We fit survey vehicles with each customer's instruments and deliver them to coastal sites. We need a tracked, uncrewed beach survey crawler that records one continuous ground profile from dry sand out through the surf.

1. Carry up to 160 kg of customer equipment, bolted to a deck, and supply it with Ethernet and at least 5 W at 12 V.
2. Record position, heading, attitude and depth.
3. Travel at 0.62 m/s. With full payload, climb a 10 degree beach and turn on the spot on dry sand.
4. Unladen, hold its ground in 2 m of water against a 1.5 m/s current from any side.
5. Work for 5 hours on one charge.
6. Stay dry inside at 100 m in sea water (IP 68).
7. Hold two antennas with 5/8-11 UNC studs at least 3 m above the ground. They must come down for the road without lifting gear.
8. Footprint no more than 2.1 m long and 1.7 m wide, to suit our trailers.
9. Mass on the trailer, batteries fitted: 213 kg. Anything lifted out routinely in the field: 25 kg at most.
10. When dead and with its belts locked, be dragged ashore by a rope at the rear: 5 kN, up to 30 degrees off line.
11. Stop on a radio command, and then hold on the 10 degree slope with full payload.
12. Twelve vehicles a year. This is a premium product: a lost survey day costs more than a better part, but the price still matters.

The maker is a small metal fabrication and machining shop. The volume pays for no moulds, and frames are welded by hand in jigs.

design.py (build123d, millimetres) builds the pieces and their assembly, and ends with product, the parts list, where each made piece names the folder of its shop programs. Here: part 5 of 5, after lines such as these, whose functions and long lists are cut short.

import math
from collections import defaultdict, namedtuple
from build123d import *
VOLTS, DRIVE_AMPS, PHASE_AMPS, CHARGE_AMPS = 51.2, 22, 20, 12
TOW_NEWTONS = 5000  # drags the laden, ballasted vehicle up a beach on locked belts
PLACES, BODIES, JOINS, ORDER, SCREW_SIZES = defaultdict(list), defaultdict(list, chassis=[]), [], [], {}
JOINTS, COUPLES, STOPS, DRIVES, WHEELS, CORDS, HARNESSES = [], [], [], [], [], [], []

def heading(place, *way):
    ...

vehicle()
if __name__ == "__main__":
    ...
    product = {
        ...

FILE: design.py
        # Supply: 51.2 V from four 40 Ah batteries in parallel, 11 A each, or 15 A with one out. Each has a 20 A fuse on its plus pole, a manager that limits it to 20 A, and its own contacts, wires and 20 A fuse at the power board.
        #   Each manager reports charge, current, cells, temperature, a trip and its leak probe over CAN; a battery that gives no current has blown a fuse. The computer then turns home on the others.
        #   Each drive, 22 A and 33 A for seconds: a 25 A fuse and a 40 A DC contactor on the power board, 4 x 6 cable with CAN, servo drive; from there the motor's phases, encoder lead and brake lead.
        #   Braking: what the batteries refuse, a chopper burns in the braking resistor from 62.3 V. Fuses and drives are made for 80 V, the converters for 75 V.
        #   Charge port, 12 A, with the key in: a 15 A fuse and a relay that only the charger's 12 V pilot on contact 3 closes, so the open port is dead.
        # 12 V from four short-proof converters, each behind its own fuse: computer, hub and contactor coils (1.6 A); receiver and radio (1.2 A); gyro, heading sensor and depth logger (1.2 A); payload port (0.5 A).
        #   Receiver and radio have an RS-485 pair of their own, so a short at a sensor or the payload leaves the vehicle driving and reporting.
        # 5 V, 20 mA from the board's regulator: the watchdog, the chopper's comparator and the junction's leak probe. The other probes are read by the managers, the drives, the computer and the radio.
        # Main switch: the enable plug grounds the managers' enable wire. Without it all four outlets are off, and an unplugged battery is always off.
        # Stop: the coils are fed through the stop button and switched by the watchdog, which wants the computer's heartbeat (a stop by radio ends it) and a dry junction. The brakes close as the drives lose power.
        #   The watchdog precharges the drives, each through its own diode and resistor, before it closes the contactors, and reads both outputs back: one that stays live is a fault, and the computer disables both drives over CAN.
        "harnesses": HARNESSES,
        "cables": CORDS,
        "order": ORDER,
        "show": [{"move": {"roll": 1500}, "seconds": 3}, {"move": {"roll": 0}, "seconds": 3}],
        "spec": {"size": [1525, 1880, 3400], "grams": 213000, "volts": VOLTS, "watts": 2250, "ip": 68, "run_hours": 5,
                 "loads": [{"on": "Tow pin-1", "newtons": TOW_NEWTONS, "way": heading(Rot(0, 0, angle), 0, -1, 0)} for angle in (0, 30)]},
    }
